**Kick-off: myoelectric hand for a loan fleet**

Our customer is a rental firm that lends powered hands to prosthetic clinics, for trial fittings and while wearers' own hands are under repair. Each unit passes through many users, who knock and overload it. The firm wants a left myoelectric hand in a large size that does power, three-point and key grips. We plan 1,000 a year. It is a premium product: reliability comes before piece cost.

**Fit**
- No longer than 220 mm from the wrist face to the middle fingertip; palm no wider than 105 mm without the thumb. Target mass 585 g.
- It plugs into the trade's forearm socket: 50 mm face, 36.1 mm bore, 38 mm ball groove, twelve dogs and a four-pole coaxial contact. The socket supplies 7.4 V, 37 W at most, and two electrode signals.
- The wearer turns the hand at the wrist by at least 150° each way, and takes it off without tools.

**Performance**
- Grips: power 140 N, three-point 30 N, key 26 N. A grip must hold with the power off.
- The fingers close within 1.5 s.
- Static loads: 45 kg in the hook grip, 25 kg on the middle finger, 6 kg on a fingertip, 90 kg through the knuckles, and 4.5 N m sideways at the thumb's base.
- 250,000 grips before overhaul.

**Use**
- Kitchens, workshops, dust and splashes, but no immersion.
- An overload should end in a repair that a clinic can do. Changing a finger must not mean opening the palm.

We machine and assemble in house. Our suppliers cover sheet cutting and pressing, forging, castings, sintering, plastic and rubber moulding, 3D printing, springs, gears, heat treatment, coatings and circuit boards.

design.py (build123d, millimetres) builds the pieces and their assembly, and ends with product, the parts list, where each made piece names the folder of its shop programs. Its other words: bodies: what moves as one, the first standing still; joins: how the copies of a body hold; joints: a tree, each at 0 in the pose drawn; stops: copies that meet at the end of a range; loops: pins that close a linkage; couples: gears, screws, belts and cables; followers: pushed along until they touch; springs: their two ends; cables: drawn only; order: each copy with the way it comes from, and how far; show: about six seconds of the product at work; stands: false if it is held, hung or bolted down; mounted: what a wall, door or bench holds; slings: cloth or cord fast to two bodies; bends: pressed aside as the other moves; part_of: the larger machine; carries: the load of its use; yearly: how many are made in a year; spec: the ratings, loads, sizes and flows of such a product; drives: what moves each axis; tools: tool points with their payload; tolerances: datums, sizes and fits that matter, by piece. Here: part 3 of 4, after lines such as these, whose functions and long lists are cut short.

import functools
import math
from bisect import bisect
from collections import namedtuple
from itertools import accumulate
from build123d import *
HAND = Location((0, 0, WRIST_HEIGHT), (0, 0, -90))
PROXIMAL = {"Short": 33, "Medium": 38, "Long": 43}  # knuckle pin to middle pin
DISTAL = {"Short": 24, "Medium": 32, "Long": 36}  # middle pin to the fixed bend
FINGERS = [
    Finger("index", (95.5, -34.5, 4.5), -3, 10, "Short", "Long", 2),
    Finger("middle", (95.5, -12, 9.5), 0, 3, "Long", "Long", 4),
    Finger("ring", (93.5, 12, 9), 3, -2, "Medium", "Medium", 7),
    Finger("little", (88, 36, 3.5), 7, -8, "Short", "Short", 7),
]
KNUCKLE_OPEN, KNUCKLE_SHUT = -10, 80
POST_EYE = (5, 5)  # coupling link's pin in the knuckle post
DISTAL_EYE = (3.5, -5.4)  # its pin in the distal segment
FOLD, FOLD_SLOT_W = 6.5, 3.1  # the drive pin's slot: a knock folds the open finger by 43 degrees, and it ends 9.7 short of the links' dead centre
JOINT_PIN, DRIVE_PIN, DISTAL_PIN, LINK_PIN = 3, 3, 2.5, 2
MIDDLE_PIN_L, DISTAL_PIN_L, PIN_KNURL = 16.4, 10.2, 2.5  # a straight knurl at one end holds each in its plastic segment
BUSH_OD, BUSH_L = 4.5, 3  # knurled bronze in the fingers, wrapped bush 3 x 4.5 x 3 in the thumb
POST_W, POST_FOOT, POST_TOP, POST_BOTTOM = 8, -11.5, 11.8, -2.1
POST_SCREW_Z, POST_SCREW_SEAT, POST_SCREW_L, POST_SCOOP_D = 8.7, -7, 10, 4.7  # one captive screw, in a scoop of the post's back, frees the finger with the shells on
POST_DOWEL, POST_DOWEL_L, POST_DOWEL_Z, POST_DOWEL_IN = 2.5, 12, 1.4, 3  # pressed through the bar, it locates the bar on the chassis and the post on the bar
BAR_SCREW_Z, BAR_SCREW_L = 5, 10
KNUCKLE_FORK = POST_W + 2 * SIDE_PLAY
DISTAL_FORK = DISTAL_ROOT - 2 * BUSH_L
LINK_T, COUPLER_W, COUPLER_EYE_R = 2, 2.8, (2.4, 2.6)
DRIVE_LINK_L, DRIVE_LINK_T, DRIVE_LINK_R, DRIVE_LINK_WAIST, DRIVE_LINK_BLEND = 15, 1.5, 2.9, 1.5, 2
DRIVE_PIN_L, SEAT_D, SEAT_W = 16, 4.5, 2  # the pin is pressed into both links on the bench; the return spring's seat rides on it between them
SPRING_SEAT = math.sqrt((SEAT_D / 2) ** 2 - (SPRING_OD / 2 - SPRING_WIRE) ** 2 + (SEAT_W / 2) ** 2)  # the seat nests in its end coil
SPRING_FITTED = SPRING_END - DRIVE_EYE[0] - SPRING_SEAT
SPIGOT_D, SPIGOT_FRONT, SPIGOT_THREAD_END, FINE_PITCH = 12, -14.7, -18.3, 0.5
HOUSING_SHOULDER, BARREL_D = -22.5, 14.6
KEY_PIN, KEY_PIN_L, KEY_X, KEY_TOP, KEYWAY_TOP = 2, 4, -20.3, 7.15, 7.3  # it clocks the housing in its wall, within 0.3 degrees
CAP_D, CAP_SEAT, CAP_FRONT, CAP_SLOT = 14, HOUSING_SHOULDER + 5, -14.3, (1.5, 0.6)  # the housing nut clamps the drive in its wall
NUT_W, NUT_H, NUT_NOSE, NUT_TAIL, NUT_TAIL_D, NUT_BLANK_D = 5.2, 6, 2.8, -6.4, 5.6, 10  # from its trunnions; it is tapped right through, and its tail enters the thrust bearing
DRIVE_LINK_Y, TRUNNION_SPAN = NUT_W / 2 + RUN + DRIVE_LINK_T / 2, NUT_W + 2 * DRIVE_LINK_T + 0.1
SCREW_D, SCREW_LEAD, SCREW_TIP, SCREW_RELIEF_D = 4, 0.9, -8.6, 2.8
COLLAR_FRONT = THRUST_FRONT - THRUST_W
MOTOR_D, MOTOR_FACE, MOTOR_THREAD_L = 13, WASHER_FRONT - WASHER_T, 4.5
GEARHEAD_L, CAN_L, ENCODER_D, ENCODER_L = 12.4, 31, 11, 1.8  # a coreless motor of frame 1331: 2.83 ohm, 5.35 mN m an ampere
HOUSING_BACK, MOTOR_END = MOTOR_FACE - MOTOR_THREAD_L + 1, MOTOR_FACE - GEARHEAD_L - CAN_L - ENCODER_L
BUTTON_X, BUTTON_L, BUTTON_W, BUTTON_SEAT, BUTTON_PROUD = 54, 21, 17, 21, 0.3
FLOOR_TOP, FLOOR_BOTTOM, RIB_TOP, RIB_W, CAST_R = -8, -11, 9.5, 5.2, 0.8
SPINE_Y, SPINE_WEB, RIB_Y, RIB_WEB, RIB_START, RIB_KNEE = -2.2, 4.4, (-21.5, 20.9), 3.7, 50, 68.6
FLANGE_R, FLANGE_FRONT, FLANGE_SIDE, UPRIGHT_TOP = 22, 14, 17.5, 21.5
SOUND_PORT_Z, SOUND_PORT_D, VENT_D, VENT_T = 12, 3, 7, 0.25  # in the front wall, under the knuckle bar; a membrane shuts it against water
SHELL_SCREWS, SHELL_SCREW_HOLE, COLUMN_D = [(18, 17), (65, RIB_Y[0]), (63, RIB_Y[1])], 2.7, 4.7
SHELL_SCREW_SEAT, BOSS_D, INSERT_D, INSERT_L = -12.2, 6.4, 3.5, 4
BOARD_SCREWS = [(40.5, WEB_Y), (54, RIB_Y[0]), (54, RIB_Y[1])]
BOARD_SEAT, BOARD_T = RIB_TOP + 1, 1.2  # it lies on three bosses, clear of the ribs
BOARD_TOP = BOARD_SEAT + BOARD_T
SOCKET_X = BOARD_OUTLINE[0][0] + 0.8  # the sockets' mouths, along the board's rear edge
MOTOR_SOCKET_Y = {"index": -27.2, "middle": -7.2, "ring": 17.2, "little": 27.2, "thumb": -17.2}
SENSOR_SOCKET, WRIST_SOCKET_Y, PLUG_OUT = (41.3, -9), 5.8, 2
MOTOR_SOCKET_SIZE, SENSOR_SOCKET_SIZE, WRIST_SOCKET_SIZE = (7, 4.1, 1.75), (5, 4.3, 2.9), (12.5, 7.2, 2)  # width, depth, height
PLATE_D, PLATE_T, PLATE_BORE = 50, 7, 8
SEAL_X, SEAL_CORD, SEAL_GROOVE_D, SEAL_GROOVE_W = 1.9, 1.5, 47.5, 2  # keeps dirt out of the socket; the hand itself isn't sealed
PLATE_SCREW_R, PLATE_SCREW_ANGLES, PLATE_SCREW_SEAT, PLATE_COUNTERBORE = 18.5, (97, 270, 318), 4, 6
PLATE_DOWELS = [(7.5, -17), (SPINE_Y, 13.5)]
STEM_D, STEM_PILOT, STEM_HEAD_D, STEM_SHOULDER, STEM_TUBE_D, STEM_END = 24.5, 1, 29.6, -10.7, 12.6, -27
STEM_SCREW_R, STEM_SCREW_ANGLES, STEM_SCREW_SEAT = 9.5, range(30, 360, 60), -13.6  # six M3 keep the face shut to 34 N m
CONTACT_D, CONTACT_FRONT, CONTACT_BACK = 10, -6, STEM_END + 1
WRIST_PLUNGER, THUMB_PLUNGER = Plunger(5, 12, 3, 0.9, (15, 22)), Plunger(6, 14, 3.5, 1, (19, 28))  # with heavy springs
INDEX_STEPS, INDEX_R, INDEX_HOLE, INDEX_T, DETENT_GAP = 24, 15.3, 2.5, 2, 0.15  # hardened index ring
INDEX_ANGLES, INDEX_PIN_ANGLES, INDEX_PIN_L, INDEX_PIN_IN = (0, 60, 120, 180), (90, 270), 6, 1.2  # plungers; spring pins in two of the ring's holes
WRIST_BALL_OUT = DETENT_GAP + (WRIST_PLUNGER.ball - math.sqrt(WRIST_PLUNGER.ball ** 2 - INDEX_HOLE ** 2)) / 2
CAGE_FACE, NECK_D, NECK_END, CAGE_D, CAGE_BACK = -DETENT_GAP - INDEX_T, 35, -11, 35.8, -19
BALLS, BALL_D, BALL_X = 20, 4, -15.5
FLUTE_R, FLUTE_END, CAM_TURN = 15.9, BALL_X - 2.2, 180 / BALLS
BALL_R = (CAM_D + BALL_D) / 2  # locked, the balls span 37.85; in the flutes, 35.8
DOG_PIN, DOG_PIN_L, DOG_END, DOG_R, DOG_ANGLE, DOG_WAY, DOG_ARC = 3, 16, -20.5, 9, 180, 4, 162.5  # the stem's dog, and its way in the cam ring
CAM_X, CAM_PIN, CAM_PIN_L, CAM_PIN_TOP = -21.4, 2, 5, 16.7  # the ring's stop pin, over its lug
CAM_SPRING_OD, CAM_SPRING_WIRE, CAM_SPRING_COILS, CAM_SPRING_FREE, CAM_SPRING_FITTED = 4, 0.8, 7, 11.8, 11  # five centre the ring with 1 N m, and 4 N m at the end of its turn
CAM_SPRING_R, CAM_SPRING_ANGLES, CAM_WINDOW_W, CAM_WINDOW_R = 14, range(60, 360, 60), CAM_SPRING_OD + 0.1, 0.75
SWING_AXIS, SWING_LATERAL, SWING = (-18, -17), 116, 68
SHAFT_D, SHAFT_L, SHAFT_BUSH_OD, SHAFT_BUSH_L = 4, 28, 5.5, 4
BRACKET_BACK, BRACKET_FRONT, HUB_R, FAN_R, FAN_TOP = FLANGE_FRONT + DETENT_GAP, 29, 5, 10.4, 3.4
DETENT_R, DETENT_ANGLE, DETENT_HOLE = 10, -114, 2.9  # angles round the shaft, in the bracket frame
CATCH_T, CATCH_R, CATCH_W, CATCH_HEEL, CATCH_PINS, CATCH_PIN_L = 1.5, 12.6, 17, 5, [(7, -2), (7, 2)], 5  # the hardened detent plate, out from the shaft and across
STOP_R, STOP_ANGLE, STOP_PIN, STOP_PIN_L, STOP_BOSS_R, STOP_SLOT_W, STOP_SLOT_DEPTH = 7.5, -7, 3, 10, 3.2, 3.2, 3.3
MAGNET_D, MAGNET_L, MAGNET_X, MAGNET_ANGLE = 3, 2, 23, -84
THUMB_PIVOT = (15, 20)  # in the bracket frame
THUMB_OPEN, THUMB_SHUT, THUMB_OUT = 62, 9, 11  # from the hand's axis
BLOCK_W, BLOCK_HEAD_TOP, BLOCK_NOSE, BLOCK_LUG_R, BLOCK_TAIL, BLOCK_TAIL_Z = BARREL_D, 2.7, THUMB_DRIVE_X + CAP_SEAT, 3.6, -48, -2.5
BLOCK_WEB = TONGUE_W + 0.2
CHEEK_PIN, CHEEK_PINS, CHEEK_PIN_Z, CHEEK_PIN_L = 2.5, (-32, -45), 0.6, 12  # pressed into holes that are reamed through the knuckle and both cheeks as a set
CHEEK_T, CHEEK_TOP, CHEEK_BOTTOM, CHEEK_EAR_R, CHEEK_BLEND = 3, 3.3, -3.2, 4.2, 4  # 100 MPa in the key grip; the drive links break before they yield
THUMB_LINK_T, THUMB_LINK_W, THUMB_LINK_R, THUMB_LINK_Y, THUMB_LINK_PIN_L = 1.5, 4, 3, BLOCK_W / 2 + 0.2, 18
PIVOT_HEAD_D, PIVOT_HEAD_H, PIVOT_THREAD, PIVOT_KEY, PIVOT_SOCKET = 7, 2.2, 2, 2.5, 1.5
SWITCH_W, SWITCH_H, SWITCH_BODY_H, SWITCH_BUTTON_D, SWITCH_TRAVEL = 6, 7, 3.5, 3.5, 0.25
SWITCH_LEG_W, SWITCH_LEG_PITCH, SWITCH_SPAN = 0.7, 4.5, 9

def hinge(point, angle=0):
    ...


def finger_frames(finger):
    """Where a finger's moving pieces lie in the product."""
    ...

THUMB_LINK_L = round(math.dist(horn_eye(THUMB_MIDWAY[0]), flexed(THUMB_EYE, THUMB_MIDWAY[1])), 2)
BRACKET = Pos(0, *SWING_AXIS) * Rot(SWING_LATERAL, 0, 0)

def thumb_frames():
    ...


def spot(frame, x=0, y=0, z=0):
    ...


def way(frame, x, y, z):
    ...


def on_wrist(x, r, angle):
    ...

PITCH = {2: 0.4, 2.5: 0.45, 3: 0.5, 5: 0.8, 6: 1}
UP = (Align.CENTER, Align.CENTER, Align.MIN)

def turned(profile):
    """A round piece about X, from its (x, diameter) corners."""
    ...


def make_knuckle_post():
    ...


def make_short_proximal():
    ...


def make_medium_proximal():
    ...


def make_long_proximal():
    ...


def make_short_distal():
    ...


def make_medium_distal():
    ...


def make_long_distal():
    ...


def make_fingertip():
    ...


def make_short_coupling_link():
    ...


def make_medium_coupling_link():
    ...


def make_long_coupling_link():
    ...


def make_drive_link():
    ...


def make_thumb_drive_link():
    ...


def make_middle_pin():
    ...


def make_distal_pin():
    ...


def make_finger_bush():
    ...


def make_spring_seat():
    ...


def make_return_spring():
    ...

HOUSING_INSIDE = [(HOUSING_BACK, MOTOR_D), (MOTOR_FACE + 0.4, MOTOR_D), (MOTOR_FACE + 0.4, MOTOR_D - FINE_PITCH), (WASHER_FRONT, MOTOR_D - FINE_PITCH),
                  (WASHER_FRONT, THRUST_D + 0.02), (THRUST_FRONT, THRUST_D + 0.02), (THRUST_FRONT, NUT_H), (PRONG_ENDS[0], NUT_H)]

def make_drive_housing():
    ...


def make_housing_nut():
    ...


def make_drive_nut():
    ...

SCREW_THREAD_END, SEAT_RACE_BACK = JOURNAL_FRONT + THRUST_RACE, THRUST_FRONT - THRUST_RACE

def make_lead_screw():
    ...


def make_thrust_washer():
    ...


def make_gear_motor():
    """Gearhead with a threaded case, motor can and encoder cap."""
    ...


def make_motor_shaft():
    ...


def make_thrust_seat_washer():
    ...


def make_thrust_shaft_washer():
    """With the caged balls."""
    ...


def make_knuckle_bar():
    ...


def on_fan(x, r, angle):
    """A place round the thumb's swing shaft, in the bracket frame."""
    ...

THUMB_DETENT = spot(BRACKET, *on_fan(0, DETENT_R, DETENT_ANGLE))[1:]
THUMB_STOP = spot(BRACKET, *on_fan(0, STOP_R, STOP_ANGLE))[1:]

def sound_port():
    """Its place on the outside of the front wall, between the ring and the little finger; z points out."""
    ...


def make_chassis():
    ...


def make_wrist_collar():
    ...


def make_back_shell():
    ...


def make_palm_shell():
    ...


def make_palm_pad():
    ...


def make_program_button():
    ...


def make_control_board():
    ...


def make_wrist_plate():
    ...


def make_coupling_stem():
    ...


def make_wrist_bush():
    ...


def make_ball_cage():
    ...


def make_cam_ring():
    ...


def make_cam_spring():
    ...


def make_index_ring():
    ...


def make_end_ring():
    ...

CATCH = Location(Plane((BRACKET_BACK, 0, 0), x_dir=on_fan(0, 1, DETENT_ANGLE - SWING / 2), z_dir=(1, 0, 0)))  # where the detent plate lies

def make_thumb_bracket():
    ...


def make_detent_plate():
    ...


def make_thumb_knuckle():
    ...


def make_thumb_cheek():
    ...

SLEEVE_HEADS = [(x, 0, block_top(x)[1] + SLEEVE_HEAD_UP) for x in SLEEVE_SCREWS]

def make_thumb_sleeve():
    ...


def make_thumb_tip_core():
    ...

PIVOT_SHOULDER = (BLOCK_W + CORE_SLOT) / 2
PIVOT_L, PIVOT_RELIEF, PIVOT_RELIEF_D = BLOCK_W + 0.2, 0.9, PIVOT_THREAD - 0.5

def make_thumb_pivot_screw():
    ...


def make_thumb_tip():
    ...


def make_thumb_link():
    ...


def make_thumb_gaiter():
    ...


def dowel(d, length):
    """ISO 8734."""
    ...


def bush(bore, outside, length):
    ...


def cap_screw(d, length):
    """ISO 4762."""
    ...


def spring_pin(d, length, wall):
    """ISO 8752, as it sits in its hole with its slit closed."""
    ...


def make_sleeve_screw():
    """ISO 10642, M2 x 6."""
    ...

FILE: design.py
def make_insert():
    with BuildPart() as insert:
        with Locations((0, 0, -INSERT_L)):
            Cylinder(INSERT_D / 2, INSERT_L, align=UP)
            Cylinder(1.25, INSERT_L, align=UP, mode=Mode.SUBTRACT)
    return insert.part


def ball(d):
    with BuildPart() as sphere:
        Sphere(d / 2)
    return sphere.part


def plunger_body(size):
    with BuildPart() as plunger:
        with Locations((0, 0, -size.length)):
            Cylinder(size.d / 2, size.length, align=UP)
        chamfer(plunger.edges().filter_by(GeomType.CIRCLE), 0.4)
        with Locations((0, 0, -0.6 * size.length)):
            Cylinder(size.ball / 2 + 0.03, 0.6 * size.length - 0.18, align=UP, mode=Mode.SUBTRACT)
            Cylinder(size.ball / 2 - 0.04, size.length, align=UP, mode=Mode.SUBTRACT)
        with Locations((0, 0, -size.length)):
            Box(size.d, 0.8, 0.9, align=UP, mode=Mode.SUBTRACT)
    return plunger.part


def make_socket_seal():
    with BuildPart() as seal:
        Torus(SEAL_GROOVE_D / 2 + SEAL_CORD / 2, SEAL_CORD / 2)
    return seal.part


def make_magnet():
    with BuildPart() as magnet:
        Cylinder(MAGNET_D / 2, MAGNET_L, align=UP)
    return magnet.part


def make_sound_vent():
    with BuildPart() as vent:
        Cylinder(VENT_D / 2, VENT_T, align=UP)
    return vent.part


def make_hall_switch():
    with BuildPart() as switch:
        Box(4, 3, 1.5, align=UP)
        chamfer(switch.edges().filter_by(Axis.Y).group_by(Axis.Z)[-1], 0.6)
    return switch.part


def make_coaxial_contact():
    """Four rings in a stepped bore take the socket's plug. It lies between the stem's lip and the wrist plate."""
    steps = [(CONTACT_BACK + 4 * (k + end), 7.5 - 1.5 * k) for k in range(4) for end in (0, 1)]
    return turned([(CONTACT_FRONT, 0), (CONTACT_FRONT, PLATE_BORE), (STEM_PILOT, PLATE_BORE), (STEM_PILOT, CONTACT_D), (CONTACT_BACK, CONTACT_D), *steps, (steps[-1][0], 0)])


def wire_socket(width, depth, height):
    """A socket with its keyed plug in it; the mouth is at x = 0."""
    with BuildPart() as socket:
        Box(depth, width, height, align=(Align.MIN, Align.CENTER, Align.MIN))
        with Locations((0, 0, 0.3)):
            Box(PLUG_OUT, width - 1, height - 0.6, align=(Align.MAX, Align.CENTER, Align.MIN))
    return socket.part


def make_tact_switch_body():
    side = SWITCH_W / 2
    with BuildPart() as case:
        Box(SWITCH_W, SWITCH_W, SWITCH_BODY_H - 0.4, align=UP)
        Box(SWITCH_W - 0.3, SWITCH_W - 0.3, SWITCH_BODY_H, align=UP)  # the steel cover
        with Locations((0, 0, SWITCH_BODY_H)):
            with GridLocations(SWITCH_LEG_PITCH, SWITCH_LEG_PITCH, 2, 2):
                Cylinder(0.4, 0.2, align=UP)  # the pegs that rivet it on
            Cylinder(SWITCH_BUTTON_D / 2 + 0.1, 2.6, mode=Mode.SUBTRACT)
        for y in (-SWITCH_LEG_PITCH / 2, SWITCH_LEG_PITCH / 2):
            with BuildSketch(Plane.XZ.offset(y)):
                Polygon((side - 0.3, 1), (side + 0.4, 1), (side + 0.4, 0), (SWITCH_SPAN / 2, 0), (SWITCH_SPAN / 2, 0.3), (side + 0.7, 0.3), (side + 0.7, 1.3), (side - 0.3, 1.3), align=None)
                mirror(about=Plane.YZ)
            extrude(amount=SWITCH_LEG_W / 2, both=True)
    return case.part


def make_tact_switch_button():
    with BuildPart() as button:
        with Locations((0, 0, SWITCH_BODY_H - 0.8)):
            Cylinder(SWITCH_BUTTON_D / 2, SWITCH_H - SWITCH_BODY_H + 0.8, align=UP)
        chamfer(button.faces().sort_by(Axis.Z)[-1].edges(), 0.15)
    return button.part


# ======== Places
def seat(frame, at, out):
    """A screw's or pin's place: its z points along out."""
    return frame * Location(Plane(at, z_dir=out))


def across(frame, length, point=(0, 0), y=0):
    """A bought pin or bush that lies across a finger."""
    return frame * Pos(point[0], y - length / 2, point[1]) * Rot(-90, 0, 0)


def crosswise(frame, y, toward, point=(0, 0)):
    """A turned piece that starts at y and lies across a finger, toward +Y or -Y."""
    return frame * Pos(point[0], y, point[1]) * Rot(0, 0, 90 * toward)


def upright(frame, thickness, y=0):
    """A piece of sheet that stands in a finger's plane."""
    return frame * Pos(0, y + thickness / 2, 0) * Rot(90, 0, 0)


AT = {finger.name: finger_frames(finger) for finger in FINGERS}
THUMB = thumb_frames()
DIGITS = {**AT, "thumb": THUMB}
SWUNG = HAND * BRACKET
ON_BOARD = HAND * Pos(0, 0, BOARD_TOP)
SENSOR_SOCKET_AT = Pos(*SENSOR_SOCKET, SENSOR_SOCKET_SIZE[1]) * Rot(0, 90, 0) * Pos(0, 0, -SENSOR_SOCKET_SIZE[2] / 2)  # its mouth looks up
SENSOR_AT = (MAGNET_X, SPINE_Y - RIB_W / 2, (FLOOR_TOP + FLOOR_BOTTOM) / 2)
THUMB_BALL_OUT = DETENT_GAP + (THUMB_PLUNGER.ball - math.sqrt(THUMB_PLUNGER.ball ** 2 - DETENT_HOLE ** 2)) / 2
WRIST_PLUNGERS_AT, THUMB_PLUNGER_AT = [seat(HAND, on_wrist(0, INDEX_R, a), (-1, 0, 0)) for a in INDEX_ANGLES], seat(HAND, (FLANGE_FRONT, *THUMB_DETENT), (1, 0, 0))
LOCK_BALLS_AT = [seat(HAND, on_wrist(BALL_X, BALL_R, 360 * k / BALLS), on_wrist(0, 1, 360 * k / BALLS)) for k in range(BALLS)]
CAM_SPRINGS_AT = [HAND * Rot(angle, 0, 0) * Pos(CAM_X, CAM_SPRING_R, -CAM_SPRING_FITTED / 2) for angle in CAM_SPRING_ANGLES]


def sized(size, segment):
    return [AT[finger.name] for finger in FINGERS if getattr(finger, segment) == size]


if __name__ == "__main__":
    fingers, digits = AT.values(), DIGITS.values()
    post, tip, spring = make_knuckle_post(), make_fingertip(), make_return_spring()
    short_proximal, long_distal, short_link = make_short_proximal(), make_long_distal(), make_short_coupling_link()
    housing, cap, nut, lead_screw, washer, drive_link = make_drive_housing(), make_housing_nut(), make_drive_nut(), make_lead_screw(), make_thrust_washer(), make_drive_link()
    motor, motor_shaft, seat_washer, shaft_washer = make_gear_motor(), make_motor_shaft(), make_thrust_seat_washer(), make_thrust_shaft_washer()
    cheek, thumb_link, joint_bush, shaft_bush = make_thumb_cheek(), make_thumb_link(), bush(JOINT_PIN, BUSH_OD, BUSH_L), bush(SHAFT_D, SHAFT_BUSH_OD, SHAFT_BUSH_L)
    middle_pin, distal_pin, finger_bush = make_middle_pin(), make_distal_pin(), make_finger_bush()
    cam_spring, spring_seat, thumb_drive_link = make_cam_spring(), make_spring_seat(), make_thumb_drive_link()
    plunger, plunger_ball, lock_ball, motor_socket = plunger_body(WRIST_PLUNGER), ball(WRIST_PLUNGER.ball), ball(BALL_D), wire_socket(*MOTOR_SOCKET_SIZE)
    assembly = Compound(children=[
        HAND * make_ball_cage(),  # Ball cage-1
        HAND * make_end_ring(),  # End ring-1
        *[place * lock_ball for place in LOCK_BALLS_AT],  # Lock ball
        HAND * Location(Plane.YZ.offset(CAGE_FACE)) * make_index_ring(),  # Index ring-1
        *[seat(HAND, on_wrist(CAGE_FACE + INDEX_PIN_IN, INDEX_R, a), (-1, 0, 0)) * spring_pin(INDEX_HOLE, INDEX_PIN_L, 0.5) for a in INDEX_PIN_ANGLES],  # Index pin
        HAND * make_cam_ring(),  # Cam ring-1
        seat(HAND, (CAM_X, CAM_PIN_TOP, 0), (0, -1, 0)) * spring_pin(CAM_PIN, CAM_PIN_L, 0.4),  # Cam pin-1
        *[place * cam_spring for place in CAM_SPRINGS_AT],  # Cam spring
        HAND * make_wrist_bush(),  # Wrist bush-1
        HAND * make_coupling_stem(),  # Coupling stem-1
        seat(HAND, on_wrist(DOG_END, DOG_R, DOG_ANGLE), (1, 0, 0)) * dowel(DOG_PIN, DOG_PIN_L),  # Dog pin-1
        HAND * make_coaxial_contact(),  # Coaxial contact-1
        HAND * make_wrist_plate(),  # Wrist plate-1
        seat(HAND, (SEAL_X, 0, 0), (1, 0, 0)) * make_socket_seal(),  # Socket seal-1
        *[seat(HAND, on_wrist(STEM_SCREW_SEAT, STEM_SCREW_R, a), (-1, 0, 0)) * cap_screw(3, 20) for a in STEM_SCREW_ANGLES],  # Stem screw
        *[seat(HAND, on_wrist(PLATE_SCREW_SEAT, PLATE_SCREW_R, a), (-1, 0, 0)) * cap_screw(3, 8) for a in PLATE_SCREW_ANGLES],  # Plate screw
        *[seat(HAND, (PLATE_T - 3, *at), (1, 0, 0)) * dowel(LINK_PIN, 8) for at in PLATE_DOWELS],  # Plate dowel
        *[place * plunger for place in WRIST_PLUNGERS_AT],  # Plunger body
        *[place * Pos(0, 0, WRIST_BALL_OUT - WRIST_PLUNGER.ball / 2) * plunger_ball for place in WRIST_PLUNGERS_AT],  # Plunger ball
        THUMB_PLUNGER_AT * plunger_body(THUMB_PLUNGER),  # Thumb plunger body-1
        THUMB_PLUNGER_AT * Pos(0, 0, THUMB_BALL_OUT - THUMB_PLUNGER.ball / 2) * ball(THUMB_PLUNGER.ball),  # Thumb plunger ball-1
        HAND * make_chassis(),  # Chassis-1
        HAND * sound_port() * make_sound_vent(),  # Sound vent-1
        HAND * make_knuckle_bar(),  # Knuckle bar-1
        HAND * make_wrist_collar(),  # Wrist collar-1
        HAND * make_back_shell(),  # Back shell-1
        HAND * make_program_button(),  # Program button-1
        HAND * make_palm_shell(),  # Palm shell-1
        HAND * make_palm_pad(),  # Palm pad-1
        *[seat(HAND, (x, y, RIB_TOP), (0, 0, -1)) * make_insert() for x, y in SHELL_SCREWS],  # Shell insert
        *[seat(HAND, (x, y, SHELL_SCREW_SEAT), (0, 0, -1)) * cap_screw(2.5, 25) for x, y in SHELL_SCREWS],  # Shell screw
        HAND * Pos(0, 0, BOARD_SEAT) * make_control_board(),  # Control board-1
        *[ON_BOARD * Pos(x, y) * cap_screw(2, 6) for x, y in BOARD_SCREWS],  # Board screw
        ON_BOARD * Pos(BUTTON_X, 0) * make_tact_switch_body(),  # Program switch-1
        ON_BOARD * Pos(BUTTON_X, 0) * make_tact_switch_button(),  # Program switch button-1
        *[ON_BOARD * Pos(SOCKET_X, y) * motor_socket for y in MOTOR_SOCKET_Y.values()],  # Motor socket
        ON_BOARD * SENSOR_SOCKET_AT * wire_socket(*SENSOR_SOCKET_SIZE),  # Sensor socket-1
        ON_BOARD * Pos(SOCKET_X, WRIST_SOCKET_Y) * wire_socket(*WRIST_SOCKET_SIZE),  # Wrist socket-1
        HAND * Location(Plane(SENSOR_AT, x_dir=(1, 0, 0), z_dir=(0, -1, 0))) * make_hall_switch(),  # Thumb sensor-1
        *[at["base"] * post for at in fingers],  # Knuckle post
        *[seat(at["base"], (POST_SCREW_SEAT, 0, POST_SCREW_Z), (1, 0, 0)) * cap_screw(2.5, POST_SCREW_L) for at in fingers],  # Post screw
        *[seat(at["base"], (HOUSING_SHOULDER, 0, BAR_SCREW_Z), (-1, 0, 0)) * cap_screw(2.5, BAR_SCREW_L) for at in fingers],  # Bar screw
        *[seat(at["base"], (POST_FOOT + POST_DOWEL_IN, 0, POST_DOWEL_Z), (-1, 0, 0)) * dowel(POST_DOWEL, POST_DOWEL_L) for at in fingers],  # Post dowel
        *[at["proximal"] * short_proximal for at in sized("Short", "proximal")],  # Short proximal
        sized("Medium", "proximal")[0]["proximal"] * make_medium_proximal(),  # Medium proximal-1
        sized("Long", "proximal")[0]["proximal"] * make_long_proximal(),  # Long proximal-1
        sized("Short", "distal")[0]["distal"] * make_short_distal(),  # Short distal-1
        sized("Medium", "distal")[0]["distal"] * make_medium_distal(),  # Medium distal-1
        *[at["distal"] * long_distal for at in sized("Long", "distal")],  # Long distal
        *[at["tip"] * tip for at in fingers],  # Fingertip
        *[upright(at["coupler"], LINK_T) * short_link for at in sized("Short", "proximal")],  # Short coupling link
        upright(sized("Medium", "proximal")[0]["coupler"], LINK_T) * make_medium_coupling_link(),  # Medium coupling link-1
        upright(sized("Long", "proximal")[0]["coupler"], LINK_T) * make_long_coupling_link(),  # Long coupling link-1
        *[across(at["base"], 14) * dowel(JOINT_PIN, 14) for at in fingers],  # Knuckle pin
        *[crosswise(at["distal"], -MIDDLE_PIN_L / 2, 1) * middle_pin for at in fingers],  # Middle pin
        *[across(at["base"], 6, POST_EYE) * dowel(LINK_PIN, 6) for at in fingers],  # Post pin
        *[crosswise(at["distal"], -DISTAL_PIN_L / 2, 1, DISTAL_EYE) * distal_pin for at in fingers],  # Distal pin
        *[across(at["eye"], DRIVE_PIN_L) * dowel(DRIVE_PIN, DRIVE_PIN_L) for at in fingers],  # Drive pin
        *[crosswise(at["eye"], -SEAT_W / 2, 1) * spring_seat for at in fingers],  # Spring seat
        *[crosswise(at[segment], side * (fork / 2 + BUSH_L), -side) * finger_bush for at in fingers for segment, fork in (("proximal", KNUCKLE_FORK), ("distal", DISTAL_FORK)) for side in (-1, 1)],  # Finger bush
        *[seat(at["eye"], (SPRING_SEAT, 0, 0), (1, 0, 0)) * spring for at in fingers],  # Return spring
        *[at["drive"] * housing for at in digits],  # Drive housing
        *[seat(at["drive"], (KEY_X, 0, KEY_TOP), (0, 0, -1)) * dowel(KEY_PIN, KEY_PIN_L) for at in digits],  # Key pin
        *[at["drive"] * cap for at in digits],  # Housing nut
        *[at["drive"] * motor for at in fingers],  # Finger motor
        *[at["drive"] * motor_shaft for at in fingers],  # Finger motor shaft
        THUMB["drive"] * motor,  # Thumb motor-1
        THUMB["drive"] * motor_shaft,  # Thumb motor shaft-1
        *[at["drive"] * lead_screw for at in digits],  # Lead screw
        *[at["drive"] * washer for at in digits],  # Thrust washer
        *[at["drive"] * seat_washer for at in digits],  # Thrust seat washer
        *[at["drive"] * shaft_washer for at in digits],  # Thrust shaft washer
        *[at["nut"] * nut for at in digits],  # Drive nut
        *[upright(at["link"], DRIVE_LINK_T, side * DRIVE_LINK_Y) * drive_link for at in fingers for side in (-1, 1)],  # Drive link
        *[upright(THUMB["link"], DRIVE_LINK_T, side * DRIVE_LINK_Y) * thumb_drive_link for side in (-1, 1)],  # Thumb drive link
        SWUNG * make_thumb_bracket(),  # Thumb bracket-1
        SWUNG * CATCH * make_detent_plate(),  # Detent plate-1
        *[SWUNG * CATCH * Pos(*at, 0.1) * spring_pin(LINK_PIN, CATCH_PIN_L, 0.4) for at in CATCH_PINS],  # Detent pin
        seat(SWUNG, (PLATE_T, 0, 0), (1, 0, 0)) * dowel(SHAFT_D, SHAFT_L),  # Swing shaft-1
        *[seat(SWUNG, (x, 0, 0), (1, 0, 0)) * shaft_bush for x in (BRACKET_BACK, BRACKET_FRONT - SHAFT_BUSH_L)],  # Swing bush
        seat(HAND, (PLATE_T + 0.1, *THUMB_STOP), (1, 0, 0)) * dowel(STOP_PIN, STOP_PIN_L),  # Stop pin-1
        seat(SWUNG, on_fan(MAGNET_X, FAN_R - MAGNET_L, MAGNET_ANGLE), on_fan(0, 1, MAGNET_ANGLE)) * make_magnet(),  # Thumb magnet-1
        *[across(SWUNG, BUSH_L, THUMB_PIVOT, side * BUSH_L / 2) * joint_bush for side in (-1, 1)],  # Thumb bush
        across(SWUNG, CHEEK_PIN_L, THUMB_PIVOT) * dowel(JOINT_PIN, CHEEK_PIN_L),  # Thumb pin-1
        THUMB["base"] * make_thumb_knuckle(),  # Thumb knuckle-1
        *[upright(THUMB["base"], CHEEK_T, side * (BLOCK_WEB + CHEEK_T) / 2) * cheek for side in (-1, 1)],  # Thumb cheek
        *[across(THUMB["base"], CHEEK_PIN_L, (x, CHEEK_PIN_Z)) * dowel(CHEEK_PIN, CHEEK_PIN_L) for x in CHEEK_PINS],  # Cheek pin
        THUMB["base"] * make_thumb_sleeve(),  # Thumb sleeve-1
        *[THUMB["base"] * Pos(*at) * make_sleeve_screw() for at in SLEEVE_HEADS],  # Sleeve screw
        THUMB["tip"] * make_thumb_tip_core(),  # Thumb tip core-1
        THUMB["tip"] * make_thumb_tip(),  # Thumb tip-1
        crosswise(THUMB["tip"], BLOCK_W / 2, -1) * make_thumb_pivot_screw(),  # Thumb pivot screw-1
        *[upright(THUMB["coupler"], THUMB_LINK_T, side * (THUMB_LINK_Y + THUMB_LINK_T / 2)) * thumb_link for side in (-1, 1)],  # Thumb link
        *[across(THUMB["coupler"], THUMB_LINK_PIN_L, (x, 0)) * dowel(DRIVE_PIN, THUMB_LINK_PIN_L) for x in (0, THUMB_LINK_L)],  # Thumb link pin
        SWUNG * make_thumb_gaiter(),  # Thumb gaiter-1
    ])


# ======== Product
def made(folder, material, finish):
    return {"folder": folder, "material": material, "finish": finish}


def hardened_dowel(d, length):
    return {"bought": f"hardened dowel pin {d} m6 x {length}, stainless 420, ISO 8734", "material": "hardened stainless steel", "finish": "stainless steel", "grams": round(0.0061 * d * d * length, 2)}


def slotted_pin(standard, d, length, grams):
    return {"bought": f"slotted spring pin {standard} {d} x {length}, stainless", "material": "stainless spring steel", "finish": "stainless steel", "grams": grams}


def wrapped_bush(bore, outside, length):
    return {"bought": f"wrapped composite bush {bore} x {outside} x {length}", "material": "mild steel strip with sintered bronze and PTFE lining", "finish": "tin-plated steel", "grams": 0.2}


def stainless(size):
    return {"bought": size, "finish": "stainless steel"}


def thread(male, d, pitch, start, end):
    return {"threads": [{"male": male, "d": d, "pitch": pitch, "from": start, "to": end}]}


def plunger_pieces(name, size):
    sold_as = {"bought": f"ball plunger M{size.d} x {size.length}, slot, stainless, heavy spring, {size.newtons[0]} to {size.newtons[1]} N"}
    return {f"{name} body": {**sold_as, "material": "stainless steel", "finish": "stainless steel", "grams": round(0.0043 * size.d ** 2 * size.length, 1), **thread(True, size.d, PITCH[size.d], (0, 0, -size.length), (0, 0, 0))},
            f"{name} ball": {**sold_as, "material": "hardened steel", "finish": "hardened steel", "grams": round(0.0041 * size.ball ** 3, 2)}}


def copies(piece, *numbers):
    return [f"{piece}-{n}" for n in numbers]


def put(names, frame=HAND, toward=None, travel=20):
    """A step of the assembly; toward is the way the piece comes from, in that frame."""
    step = {"put": [names] if isinstance(names, str) else names}
    return {**step, "from": way(frame, *toward), "travel": travel} if toward else step


def joint(name, kind, on, moves, frame, axis, **more):
    return {"name": name, "type": kind, "on": on, "moves": moves, "at": spot(frame), "axis": way(frame, *axis), **more}


def loop(first, second, frame):
    return {"between": [first, second], "at": spot(frame), "axis": way(frame, 0, 1, 0)}


X, Y, Z, BACK, INWARD, DOWN = (1, 0, 0), (0, 1, 0), (0, 0, 1), (-1, 0, 0), (0, -1, 0), (0, 0, -1)
BLACK, GLOSS, RUBBER = "#17181b plastic", "#101114 gloss plastic", "#1d1e22 rubber"
FINGER_MOTOR = "coreless motor 13 x 31 with planetary gearhead 15:1 and Hall encoder, 7.4 V, 875 rpm, 0.04 N m at 0.6 A, 0.144 N m at 2.2 A peak, hexagon output"
THUMB_MOTOR = "coreless motor 13 x 31 with planetary gearhead 31:1 and Hall encoder, 7.4 V, 420 rpm, 0.082 N m at 0.6 A, 0.27 N m at 2 A peak, hexagon output"
THRUST_BEARING = "thrust ball bearing F6-12M, 6 x 12 x 4.5, 1.8 kN dynamic, 1.6 kN static"
SWITCH = "tactile switch 6 x 6 x 7, surface mount, 2.6 N"
MOTOR_NOSE = thread(True, MOTOR_D, FINE_PITCH, (MOTOR_FACE, 0, 0), (MOTOR_FACE - MOTOR_THREAD_L, 0, 0))
HOUSING_THREADS = {"threads": thread(False, MOTOR_D, FINE_PITCH, (HOUSING_BACK, 0, 0), (HOUSING_INSIDE[1][0], 0, 0))["threads"] + thread(True, SPIGOT_D, FINE_PITCH, (SPIGOT_FRONT, 0, 0), (SPIGOT_THREAD_END, 0, 0))["threads"]}

# The A356 castings are in temper T6, the brass, nickel silver and bronze half hard, the spring wire hard drawn, though no temper is named
pieces = {
    "Ball cage": {**made("ball_cage", "aluminium 6061-T6", "dark grey anodised"), "set": True},
    "Cam ring": made("cam_ring", "stainless steel 420", "stainless steel"),
    "Cam spring": made("cam_spring", "spring steel", "zinc steel"),
    "Index ring": made("index_ring", "stainless steel 420", "stainless steel"),
    "End ring": made("end_ring", "aluminium 6061-T6", "black anodised"),
    "Coupling stem": made("coupling_stem", "aluminium 7075-T6", "dark grey anodised"),
    "Wrist bush": made("wrist_bush", "phosphor bronze", "bronze"),
    "Wrist plate": made("wrist_plate", "aluminium 6061-T6", "aluminium"),
    "Chassis": made("chassis", "aluminium A356", "black paint"),
    "Knuckle bar": made("knuckle_bar", "aluminium A356", "aluminium"),
    "Knuckle post": made("knuckle_post", "stainless steel 316", "stainless steel"),
    "Back shell": made("back_shell", "PC-ABS", "#2a2d36 gloss plastic"),
    "Palm shell": made("palm_shell", "PC-ABS", BLACK),
    "Palm pad": made("palm_pad", "rubber NBR", RUBBER),
    "Program button": made("program_button", "rubber NBR", RUBBER),
    "Control board": {"folder": "control_board", "material": "FR4"},
    **{f"{size} proximal": made(f"{size.lower()}_proximal", "PA6-GF30", GLOSS) for size in PROXIMAL},
    **{f"{size} distal": made(f"{size.lower()}_distal", "PA6-GF30", GLOSS) for size in DISTAL},
    **{f"{size} coupling link": made(f"{size.lower()}_coupling_link", "nickel silver", "nickel") for size in PROXIMAL},
    "Fingertip": made("fingertip", "rubber NBR", RUBBER),
    "Return spring": made("return_spring", "stainless steel 304", "stainless steel"),
    "Spring seat": made("spring_seat", "brass C360", "brass"),
    "Drive housing": {**made("drive_housing", "aluminium 7075-T6", "black anodised"), **HOUSING_THREADS},
    "Housing nut": {**made("housing_nut", "aluminium 7075-T6", "black anodised"), **thread(False, SPIGOT_D, FINE_PITCH, (CAP_SEAT, 0, 0), (CAP_FRONT, 0, 0))},
    "Thrust washer": made("thrust_washer", "phosphor bronze", "bronze"),
    "Lead screw": {**made("lead_screw", "stainless steel 420", "stainless steel"), **thread(True, SCREW_D, SCREW_LEAD, (SCREW_TIP, 0, 0), (SCREW_THREAD_END, 0, 0))},

    "Drive nut": {**made("drive_nut", "phosphor bronze", "bronze"), **thread(False, SCREW_D, SCREW_LEAD, (NUT_TAIL, 0, 0), (NUT_NOSE, 0, 0))},
    "Drive link": made("drive_link", "brass C260", "brass"),
    "Thumb drive link": made("thumb_drive_link", "brass C260", "brass"),
    "Detent plate": made("detent_plate", "stainless steel 420", "stainless steel"),
    "Thumb bracket": made("thumb_bracket", "aluminium A356", "aluminium"),
    "Thumb knuckle": made("thumb_knuckle", "aluminium 7075-T6", "black anodised"),
    "Thumb cheek": made("thumb_cheek", "aluminium 7075-T6", "black anodised"),
    "Thumb link": made("thumb_link", "stainless steel 304", "stainless steel"),
    "Thumb sleeve": made("thumb_sleeve", "PC-ABS", "#2a2d36 gloss plastic"),
    "Thumb tip core": made("thumb_tip_core", "aluminium 7075-T6", "black anodised"),
    "Thumb tip": made("thumb_tip", "rubber NBR", RUBBER),
    "Thumb gaiter": made("thumb_gaiter", "rubber CR", RUBBER),
    "Thumb pivot screw": {**made("thumb_pivot_screw", "brass C360", "brass"), **thread(True, PIVOT_THREAD, PITCH[PIVOT_THREAD], (PIVOT_L, 0, 0), (PIVOT_SHOULDER + PIVOT_RELIEF, 0, 0))},
    "Middle pin": made("middle_pin", "stainless steel 420", "stainless steel"),
    "Distal pin": made("distal_pin", "stainless steel 420", "stainless steel"),
    "Finger bush": made("finger_bush", "phosphor bronze", "bronze"),
    "Wrist collar": made("wrist_collar", "PC-ABS", BLACK),
    "Finger motor": {"bought": FINGER_MOTOR, "material": "steel", "finish": "nickel steel", "grams": 26, **MOTOR_NOSE},
    "Finger motor shaft": {"bought": FINGER_MOTOR, "material": "steel", "finish": "steel", "grams": 1},
    "Thumb motor": {"bought": THUMB_MOTOR, "material": "steel", "finish": "nickel steel", "grams": 26, **MOTOR_NOSE},
    "Thumb motor shaft": {"bought": THUMB_MOTOR, "material": "steel", "finish": "steel", "grams": 1},
    "Thrust seat washer": {"bought": THRUST_BEARING, "material": "hardened steel", "finish": "steel", "grams": 0.8},
    "Thrust shaft washer": {"bought": THRUST_BEARING, "material": "hardened steel", "finish": "steel", "grams": 1.4},
    **plunger_pieces("Plunger", WRIST_PLUNGER), **plunger_pieces("Thumb plunger", THUMB_PLUNGER),
    "Lock ball": {"bought": f"BALL {BALL_D}", "finish": "chrome"},
    "Socket seal": {"bought": f"ORING {SEAL_GROOVE_D}x{SEAL_CORD}", "finish": "black rubber"},
    "Coaxial contact": {"bought": "four-pole coaxial wrist contact, 7.4 V 5 A", "material": "brass and acetal", "finish": "gold", "grams": 4},
    "Sound vent": {"bought": f"acoustic vent {VENT_D} mm, waterproof membrane on a self-adhesive PET ring, IP67", "material": "PET", "finish": "black plastic", "grams": 0.02},
    "Thumb magnet": {"bought": f"MAGNET {MAGNET_D}x{MAGNET_L}"},
    "Thumb sensor": {"bought": "Hall switch, flat TO-92, 3.3 V", "material": "epoxy", "finish": "black plastic", "grams": 0.1},
    "Program switch": {"bought": SWITCH, "material": "pa6", "finish": "black plastic", "grams": 0.25},
    "Program switch button": {"bought": SWITCH, "material": "pom", "finish": "grey plastic", "grams": 0.058},
    "Motor socket": {"bought": "Hirose DF52 connector, 6-way side entry socket with plug, AWG 28, 2.5 A on two loaded contacts", "material": "PA6", "finish": "ivory plastic", "grams": 0.2},
    "Sensor socket": {"bought": "JST SH connector, 3-way top entry socket with plug, 1 A", "material": "PA6", "finish": "ivory plastic", "grams": 0.1},
    "Wrist socket": {"bought": "Molex Pico-Lock 2.0 connector, 4-way side entry socket with plug, 5.5 A", "material": "PA6", "finish": "black plastic", "grams": 0.3},
    "Shell insert": {"bought": f"INSERT M2.5x{INSERT_L}"},
    "Stem screw": stainless("ISO4762 M3x20"), "Shell screw": stainless("ISO4762 M2.5x25"), "Plate screw": stainless("ISO4762 M3x8"),
    "Post screw": stainless(f"ISO4762 M2.5x{POST_SCREW_L}"), "Bar screw": stainless(f"ISO4762 M2.5x{BAR_SCREW_L}"),
    "Board screw": stainless("ISO4762 M2x6"), "Sleeve screw": stainless("ISO10642 M2x6"),
    "Post dowel": hardened_dowel(POST_DOWEL, POST_DOWEL_L), "Index pin": slotted_pin("ISO 8752", INDEX_HOLE, INDEX_PIN_L, 0.14),
    "Cam pin": slotted_pin("ISO 8752", CAM_PIN, CAM_PIN_L, 0.08), "Detent pin": slotted_pin("ISO 8752", LINK_PIN, CATCH_PIN_L, 0.08), "Dog pin": hardened_dowel(DOG_PIN, DOG_PIN_L),
    "Knuckle pin": hardened_dowel(JOINT_PIN, 14), "Thumb pin": hardened_dowel(JOINT_PIN, CHEEK_PIN_L), "Swing shaft": hardened_dowel(SHAFT_D, SHAFT_L),
    "Drive pin": hardened_dowel(DRIVE_PIN, DRIVE_PIN_L), "Cheek pin": hardened_dowel(CHEEK_PIN, CHEEK_PIN_L), "Thumb link pin": hardened_dowel(DRIVE_PIN, THUMB_LINK_PIN_L),
    "Post pin": hardened_dowel(LINK_PIN, 6), "Key pin": hardened_dowel(KEY_PIN, KEY_PIN_L), "Stop pin": hardened_dowel(STOP_PIN, STOP_PIN_L), "Plate dowel": hardened_dowel(LINK_PIN, 8),
    "Thumb bush": wrapped_bush(JOINT_PIN, BUSH_OD, BUSH_L), "Swing bush": wrapped_bush(SHAFT_D, SHAFT_BUSH_OD, SHAFT_BUSH_L),
}

sockets = [*copies("Motor socket", 1, 2, 3, 4, 5), "Sensor socket-1", "Wrist socket-1", "Program switch-1"]
lock_balls, stem_screws = copies("Lock ball", *range(1, BALLS + 1)), copies("Stem screw", *range(1, 7))
post_dowels, cam_springs = copies("Post dowel", 1, 2, 3, 4), copies("Cam spring", 1, 2, 3, 4, 5)
detents = [*[(f"Plunger ball-{k}", "Index ring-1", place, WRIST_BALL_OUT, WRIST_PLUNGER) for k, place in enumerate(WRIST_PLUNGERS_AT, 1)],
           ("Thumb plunger ball-1", "Detent plate-1", THUMB_PLUNGER_AT, THUMB_BALL_OUT, THUMB_PLUNGER)]
bodies = {
    "coupling": ["Ball cage-1", "End ring-1", "Index ring-1", "Wrist bush-1", *cam_springs, *copies("Index pin", 1, 2)],
    "cam ring": ["Cam ring-1", "Cam pin-1"],
    "palm": ["Chassis-1", "Knuckle bar-1", "Wrist plate-1", "Socket seal-1", "Coupling stem-1", "Coaxial contact-1", "Dog pin-1", "Wrist collar-1", "Back shell-1", "Program button-1", "Palm shell-1", "Palm pad-1",
             "Control board-1", *sockets, "Thumb sensor-1", "Swing shaft-1", "Stop pin-1", *copies("Plunger body", 1, 2, 3, 4), "Thumb plunger body-1", "Sound vent-1",
             *copies("Post screw", 1, 2, 3, 4), *copies("Bar screw", 1, 2, 3, 4),
             *stem_screws, *post_dowels, *copies("Plate dowel", 1, 2), *[copy for piece in ("Plate screw", "Shell screw", "Shell insert", "Board screw") for copy in copies(piece, 1, 2, 3)]],
    "thumb bracket": ["Thumb bracket-1", "Thumb magnet-1", "Detent plate-1", *copies("Detent pin", 1, 2), *copies("Swing bush", 1, 2), *copies("Thumb bush", 1, 2)],
    "thumb": ["Thumb knuckle-1", "Thumb sleeve-1", "Thumb gaiter-1", "Thumb pin-1", *copies("Thumb cheek", 1, 2), *copies("Cheek pin", 1, 2), *copies("Sleeve screw", 1, 2)],
    "thumb tip": ["Thumb tip core-1", "Thumb tip-1", "Thumb pivot screw-1"],
    "thumb links": [*copies("Thumb link", 1, 2), *copies("Thumb link pin", 1, 2)],
    **{f"detent ball {k}": [ball_copy] for k, (ball_copy, *_) in enumerate(detents, 1)},
    **{f"lock ball {k}": [ball_copy] for k, ball_copy in enumerate(lock_balls, 1)},
    "switch button": ["Program switch button-1"],
}
joins = [
    ["End ring-1", "Ball cage-1", "press"], ["Coaxial contact-1", "Coupling stem-1", "glue"], ["Program button-1", "Back shell-1", "glue"], ["Palm pad-1", "Palm shell-1", "glue"],
    ["Thumb gaiter-1", "Palm shell-1", "glue"], ["Thumb gaiter-1", "Thumb sleeve-1", "glue"], ["Thumb sensor-1", "Chassis-1", "glue"], ["Thumb magnet-1", "Thumb bracket-1", "glue"], ["Thumb tip-1", "Thumb tip core-1", "glue"],
    *[[pin, "Chassis-1", "press"] for pin in (*copies("Plate dowel", 1, 2), "Swing shaft-1", "Stop pin-1")], *[[part, "Control board-1", "solder"] for part in sockets],
    *[[insert, "Back shell-1", "press"] for insert in copies("Shell insert", 1, 2, 3)], *[[liner, "Thumb bracket-1", "press"] for liner in copies("Swing bush", 1, 2) + copies("Thumb bush", 1, 2)],
    *[[pin, plate, "press"] for pin in ("Thumb pin-1", *copies("Cheek pin", 1, 2)) for plate in copies("Thumb cheek", 1, 2)], *[[pin, "Thumb knuckle-1", "press"] for pin in copies("Cheek pin", 1, 2)],
    *[[pin, link, "press"] for pin in copies("Thumb link pin", 1, 2) for link in copies("Thumb link", 1, 2)],
    ["Dog pin-1", "Coupling stem-1", "press"], ["Cam pin-1", "Cam ring-1", "press"], *[[pin, part, "press"] for pin in copies("Index pin", 1, 2) for part in ("Ball cage-1", "Index ring-1")],
    *[[pin, part, "press"] for pin in copies("Detent pin", 1, 2) for part in ("Thumb bracket-1", "Detent plate-1")],
    *[[pin, "Knuckle bar-1", "press"] for pin in post_dowels], ["Wrist bush-1", "Ball cage-1", "press"], ["Sound vent-1", "Chassis-1", "glue"],
]
WRIST_TURN = round(DOG_ARC + math.degrees((DOG_WAY - DOG_PIN) / 2 / DOG_R), 1)  # the dog meets the cam ring's lug
joints = [
    joint("wrist", "hinge", "coupling", "palm", HAND, X, range=[-WRIST_TURN - CAM_TURN, WRIST_TURN + CAM_TURN], holds_by=["Plunger ball-1", "Index ring-1"]),
    joint("wrist lock", "hinge", "coupling", "cam ring", HAND * Pos(CAM_X, 0, 0), X, range=[-CAM_TURN, CAM_TURN]),
    joint("thumb swing", "hinge", "palm", "thumb bracket", SWUNG * Pos(THUMB_PIVOT[0], 0, 0), X, range=[0, SWING], holds_by=["Thumb plunger ball-1", "Detent plate-1"]),  # about 0.43 N m at each end
    joint("thumb", "hinge", "thumb bracket", "thumb", SWUNG * hinge(THUMB_PIVOT), Y, range=[THUMB_OUT - THUMB_OPEN, THUMB_OUT - THUMB_SHUT]),
    joint("thumb tip", "hinge", "thumb", "thumb tip", THUMB["tip"], Y),
    joint("thumb links", "hinge", "thumb bracket", "thumb links", THUMB["coupler"], Y),
    joint("program switch", "slide", "palm", "switch button", ON_BOARD * Pos(BUTTON_X, 0, SWITCH_H), DOWN, range=[0, SWITCH_TRAVEL]),
    *[joint(f"detent {k}", "slide", "palm", f"detent ball {k}", place, DOWN, range=[out - size.stroke, out]) for k, (_, _, place, out, size) in enumerate(detents, 1)],
    *[joint(f"lock ball {k}", "slide", "coupling", f"lock ball {k}", place, Z, range=[FLUTE_R - BALL_R, 0], after={"wrist": WRIST_TURN + CAM_TURN}, holds_by="load")
      for k, place in enumerate(LOCK_BALLS_AT, 1)],  # the flank of the socket's groove presses them in as the hand is drawn out
]
loops = [loop("thumb tip", "thumb links", THUMB["eye"]), loop("thumb drive link", "thumb links", THUMB["eye"])]
followers = [{"joint": f"detent {k}", "between": list(detent[:2]), "toward": -1} for k, detent in enumerate(detents, 1)]
followers.insert(0, {"joint": "wrist lock", "between": ["Cam ring-1", "Dog pin-1"], "pushed": True})
stops = [{"joint": "thumb swing", "at": end, "between": ["Thumb bracket-1", "Stop pin-1"]} for end in (0, SWING)]
stops += [{"joint": "wrist lock", "at": end, "between": ["Cam pin-1", "Ball cage-1"]} for end in (-CAM_TURN, CAM_TURN)]
stops.append({"joint": "thumb", "at": THUMB_OUT - THUMB_SHUT, "between": ["Drive nut-5", "Thrust seat washer-5"]})
springs = [{"copy": copy, "from": ["coupling", spot(place)], "to": ["cam ring", spot(place, z=CAM_SPRING_FITTED)], "window": True} for copy, place in zip(cam_springs, CAM_SPRINGS_AT)]
order, couples, drives, drives_in, fingers_on = [], [], [], [], []

for k, (name, at) in enumerate(DIGITS.items(), 1):
    carrier, (case, output) = ("thumb", ("Thumb motor-1", "Thumb motor shaft-1")) if at is THUMB else ("palm", (f"Finger motor-{k}", f"Finger motor shaft-{k}"))
    links = copies("Thumb drive link", 1, 2) if at is THUMB else copies("Drive link", 2 * k - 1, 2 * k)
    bodies[carrier] += [f"Drive housing-{k}", f"Key pin-{k}", f"Housing nut-{k}", f"Thrust seat washer-{k}", f"Thrust washer-{k}", case]
    bodies[f"{name} screw"] = [f"Lead screw-{k}", f"Thrust shaft washer-{k}", output]
    bodies[f"{name} nut"] = [f"Drive nut-{k}"]
    bodies[f"{name} drive link"] = [*links]
    joins.append([f"Key pin-{k}", f"Drive housing-{k}", "press"])
    joints += [joint(f"{name} nut", "slide", carrier, f"{name} nut", at["nut"], X), joint(f"{name} screw", "hinge", carrier, f"{name} screw", at["drive"] * Pos(COLLAR_FRONT, 0, 0), X)]
    couples.append({"follows": f"{name} screw", "drive": f"{name} nut", "ratio": -360 / SCREW_LEAD, "between": [f"Lead screw-{k}", f"Drive nut-{k}"]})  # the screw drives the nut, and can't be driven by it
    # At a friction of 0.17 the screw is 29% efficient, and pins and guide take another tenth. At the peak a finger's nut pulls 290 N, which gives 37 N in the three-point grip, and the thumb's 550 N.
    # A grip takes the peak for 0.2 s, and the screw then holds it with the motor off; rated is what the motor could give without a pause.
    drives.append({"joint": name, "by": [case, output], **({"rated": 1.3, "peak": 4.3, "speed": 41} if at is THUMB else {"rated": 0.75, "peak": 2.6, "speed": 80})})
    order += [{"group": f"{name} screw", "steps": [put(f"Lead screw-{k}"), put([f"Thrust shaft washer-{k}", f"Thrust seat washer-{k}"], at["drive"], X, 25)]},
              {"group": f"{name} drive", "steps": [put(f"Drive housing-{k}"), put(f"Key pin-{k}", at["drive"], Z, 6), put(f"@{name} screw", at["drive"], BACK, 30), put(f"Thrust washer-{k}", at["drive"], BACK, 7),
                                                   put([case, output], at["drive"], BACK, 9)]},
              {"group": f"{name} nut", "steps": [put(f"Drive nut-{k}"), put(links[0], at["base"], INWARD, 4), put(links[1], at["base"], Y, 4)]}]
joints.append(joint("thumb drive link", "hinge", "thumb nut", "thumb drive link", THUMB["link"], Y))

for k, finger in enumerate(FINGERS, 1):
    name, at, base = finger.name, AT[finger.name], AT[finger.name]["base"]
    nth = lambda segment: sum(getattr(other, segment) == getattr(finger, segment) for other in FINGERS[:k])
    near, far, link = f"{finger.proximal} proximal-{nth('proximal')}", f"{finger.distal} distal-{nth('distal')}", f"{finger.proximal} coupling link-{nth('proximal')}"
    near_bushes, far_bushes = copies("Finger bush", 4 * k - 3, 4 * k - 2), copies("Finger bush", 4 * k - 1, 4 * k)
    bodies["palm"] += [f"Knuckle post-{k}", f"Knuckle pin-{k}", f"Post pin-{k}"]
    bodies[f"{name} proximal"] = [near, f"Middle pin-{k}", f"Return spring-{k}", *near_bushes]
    bodies[f"{name} distal"] = [far, f"Fingertip-{k}", f"Distal pin-{k}", *far_bushes]
    bodies[f"{name} coupling link"] = [link]
    bodies[f"{name} drive link"] += [f"Drive pin-{k}", f"Spring seat-{k}"]
    joins += [[f"Knuckle pin-{k}", f"Knuckle post-{k}", "press"], [f"Post pin-{k}", f"Knuckle post-{k}", "press"], [f"Middle pin-{k}", near, "press"], [f"Distal pin-{k}", far, "press"],
              *[[f"Drive pin-{k}", side, "press"] for side in copies("Drive link", 2 * k - 1, 2 * k)], [f"Fingertip-{k}", far, "glue"],
              *[[liner, near, "press"] for liner in near_bushes], *[[liner, far, "press"] for liner in far_bushes]]
    joints += [joint(name, "hinge", "palm", f"{name} proximal", base, Y, range=[KNUCKLE_OPEN - finger.bent, KNUCKLE_SHUT - finger.bent]),
               joint(f"{name} middle joint", "hinge", f"{name} proximal", f"{name} distal", at["distal"], Y), joint(f"{name} coupling link", "hinge", "palm", f"{name} coupling link", at["coupler"], Y),
               joint(f"{name} fold", "turn-slide", f"{name} proximal", f"{name} drive link", at["eye"], X, about=way(base, *Y), range={"slide": [0, FOLD]})]
    followers.append({"joint": f"{name} fold.slide", "between": [f"Drive pin-{k}", near], "toward": -1})
    loops += [loop(f"{name} coupling link", f"{name} distal", at["distal"] * hinge(DISTAL_EYE)), loop(f"{name} drive link", f"{name} nut", at["nut"])]
    stops += [{"joint": f"{name} fold.slide", "at": end, "between": [f"Drive pin-{k}", near]} for end in (0, FOLD)]
    stops += [{"joint": name, "at": end - finger.bent, "between": [f"Drive nut-{k}", f"{piece}-{k}"]} for end, piece in ((KNUCKLE_OPEN, "Knuckle post"), (KNUCKLE_SHUT, "Thrust seat washer"))]
    springs.append({"copy": f"Return spring-{k}", "from": [f"{name} drive link", spot(at["eye"])], "to": [f"{name} proximal", spot(at["eye"], SPRING_SEAT + SPRING_FITTED)]})
    order += [{"group": f"{name} distal", "steps": [put(far), put(far_bushes[0], base, INWARD, 5), put(far_bushes[1], base, Y, 5), put(f"Fingertip-{k}", at["tip"], X, 15)]},
              {"group": f"{name} post", "steps": [put(f"Knuckle post-{k}"), put(f"Post screw-{k}", base, X, 28), put(link, base, X, 10), put(f"Post pin-{k}", base, Y, 9)]},
              {"group": f"{name} finger", "steps": [put(near), put(near_bushes[0], base, INWARD, 5), put(near_bushes[1], base, Y, 5), {"put": [f"@{name} post"], "path": [way(at["proximal"], -14, 0, 4), way(at["proximal"], -42, 0, 0)]},
                                                    put(f"Knuckle pin-{k}", base, Y, 16), put(f"Return spring-{k}", at["eye"], BACK, 45),
                                                    {"put": [f"Spring seat-{k}"], "path": [way(at["eye"], -2, 0, 0), way(at["eye"], 0, 0, -12)]}, put(f"@{name} nut", base, DOWN, 12), put(f"Drive pin-{k}", base, Y, 16),
                                                    put(f"@{name} distal", at["distal"], X, 20), put(f"Middle pin-{k}", base, Y, 18), put(f"Distal pin-{k}", base, Y, 14)]}]
    drives_in += [{"put": [f"@{name} drive"], "path": [way(base, -19, 0, 0), way(HAND, 0, 0, 40)]}, put(f"Housing nut-{k}", base, X, 16)]
    fingers_on.append(put(f"@{name} finger", base, X, 30))  # the motor draws its nut onto the screw, and runs it off again when the links are to be changed

order += [
    {"group": "bracket", "steps": [put("Thumb bracket-1"), put("Swing bush-1", SWUNG, BACK, 6), put("Swing bush-2", SWUNG, X, 6), put("Thumb bush-1", SWUNG, INWARD, 5), put("Thumb bush-2", SWUNG, Y, 5),
                                   put("Thumb magnet-1", SWUNG, on_fan(0, 1, MAGNET_ANGLE), 4), put("Detent plate-1", SWUNG, BACK, 4), put(copies("Detent pin", 1, 2), SWUNG, BACK, 7)]},
    {"group": "thumb tip", "steps": [put("Thumb tip core-1"), put("Thumb tip-1", THUMB["tip"], X, 15)]},
    {"group": "thumb", "steps": [put("Thumb knuckle-1"), put("Housing nut-5", THUMB["base"], DOWN, 16), put("@thumb drive", THUMB["base"], BACK, 60),
                                 put("@thumb nut", THUMB["base"], X, 30), put("Thumb cheek-1", THUMB["base"], INWARD, 8),
                                 put("Thumb cheek-2", THUMB["base"], Y, 8), put(copies("Cheek pin", 1, 2), THUMB["base"], Y, 12), {"put": ["Thumb sleeve-1"], "path": [way(THUMB["base"], 0, 0, 0.55), way(THUMB["base"], -90, 0, 0)]},
                                 put(copies("Sleeve screw", 1, 2), THUMB["base"], Z, 8), put("@bracket", SWUNG, (-1, 0, -1), 30), put("Thumb pin-1", SWUNG, Y, 12),
                                 put(copies("Thumb link", 1, 2), THUMB["coupler"], X, 100), put("Thumb link pin-1", SWUNG, Y, 18), put("@thumb tip", THUMB["base"], X, 15), put("Thumb pivot screw-1", SWUNG, Y, 14), put("Thumb link pin-2", SWUNG, Y, 18)]},
    {"group": "board", "steps": [put("Control board-1"), put([*sockets, "Program switch button-1"], HAND, Z, 8)]},
    {"group": "wrist plate", "steps": [put("Wrist plate-1"), put("Socket seal-1", HAND, BACK, 5), *[put([f"Plunger body-{k}", f"Plunger ball-{k}"], HAND, X, 10) for k in (1, 2, 3, 4)]]},
    {"group": "stem", "steps": [put("Coupling stem-1"), put("Dog pin-1", HAND, BACK, 12), put("Coaxial contact-1", HAND, X, 30)]},
    {"group": "coupling", "steps": [put("Ball cage-1"), put("Wrist bush-1", HAND, BACK, 30), put(copies("Index pin", 1, 2), HAND, X, 8), put("Index ring-1", HAND, X, 4), put("@stem", HAND, BACK, 32), put("Cam ring-1", HAND, BACK, 18),
                                    put("Cam pin-1", HAND, Y, 6), *[put(copy, place, Y, 6) for copy, place in zip(cam_springs, CAM_SPRINGS_AT)],
                                    put("End ring-1", HAND, BACK, 11), *[put(copy, place, Z, 5) for copy, place in zip(lock_balls, LOCK_BALLS_AT)]]},
    {"group": "palm shell", "steps": [put("Palm shell-1"), put("Palm pad-1", HAND, DOWN, 20)]},
    {"group": "back shell", "steps": [put("Back shell-1"), put(copies("Shell insert", 1, 2, 3), HAND, DOWN, 15), put("Program button-1", HAND, Z, 10)]},
    put("Chassis-1"), put("Thumb sensor-1", HAND, INWARD, 6), put("Sound vent-1", HAND * sound_port(), Z, 1), *drives_in, put("Knuckle bar-1", HAND, X, 30),
    *[put(f"{piece}-{k}", at["base"], side, 12) for piece, side in (("Post dowel", X), ("Bar screw", BACK)) for k, at in enumerate(AT.values(), 1)], *fingers_on, put("@palm shell", HAND, DOWN, 30),
    put("@thumb", SWUNG, (0, -0.6, 1), 40), put(["Swing shaft-1", "Stop pin-1", *copies("Plate dowel", 1, 2)], HAND, BACK, 30), put(["Thumb plunger body-1", "Thumb plunger ball-1"], HAND, BACK, 10),
    put("@wrist plate", HAND, BACK, 10), put(copies("Plate screw", 1, 2, 3), HAND, BACK, 15), put("@coupling", HAND, BACK, 10), put(stem_screws, HAND, BACK, 38),
    put("@board", HAND, Z, 20), put(copies("Board screw", 1, 2, 3), HAND, Z, 10),
    put("Wrist collar-1", HAND, Z, 30), put("@back shell", HAND, Z, 30), put(copies("Shell screw", 1, 2, 3), HAND, DOWN, 40),
    put("Thumb gaiter-1", THUMB["base"], X, 130),
]


def lead(d, finish, *points):
    """points: body, frame, place and heading in that frame."""
    return {"d": d, "finish": finish, "through": [[on, spot(frame, *at), way(frame, *toward)] for on, frame, at, toward in points]}


def plugged(name):
    return "palm", ON_BOARD, (SOCKET_X - PLUG_OUT, MOTOR_SOCKET_Y[name], MOTOR_SOCKET_SIZE[2] / 2), X


# Rails: 7.4 V, 5 A at the peak, from the socket's protected two-cell pack through the wrist contact, J1 and fuse F1; 3.3 V, 0.15 A, from regulator U7.
# Each motor shares a 6-way flat lead with its Hall encoder: index J2, middle J3, ring J4, little J5, thumb J6.
# Its bridge (U2 to U6) reports the current with 0.23 V an ampere, chops it at 2.2 A (the thumb's at 2 A) whatever the controller asks, and cuts out when hot.
# A resettable 0.75 A fuse in each branch (F2 to F6) opens within seconds on a motor left stalled; F1, 4 A, lies under the wrist contact's 5 A.
# The thumb takes its place first, and its screw holds it. Four fingers close at up to 1.1 A each; then two at a time are tightened at 2.2 A for 0.2 s.
# Opening starts with the same full pulse: a grip made at 2.2 A is freed by 1.5 A at a break-away friction of 0.24.
# The nuts' stops are rigid: 0.3 mm before each, by the encoder's count, the bridge brakes the motor to a fifth of its speed, and the current falls to 0.4 A. The drives home at that speed and current: the fingers open, the thumb shut.
# The two electrode signals come in through the wrist contact, J1 and dividers to ground, the thumb's Hall switch through J7; all go to controller U1, as do the program switch, the beeper and the radio.
# The screws lock themselves, so there are no brakes. A long press on the program button holds the inputs of all five bridges low, which switches them off.
ENCODER_X = MOTOR_END + ENCODER_L / 2
# The thumb's lead lies in a loose S behind the finger motors, which pays out as the thumb is opposed and opened
SLACK_AT, SLACK_R = HAND * Pos(15.5, -21, 1), 4.2
slack = [("palm", SLACK_AT, (0, y * SLACK_R, z * SLACK_R), toward) for y, z, toward in ((-2, 1, Z), (-1, 2, Y), (0, 1, DOWN), (0, 0, DOWN), (1, -1, Y), (2, 0, Z))]
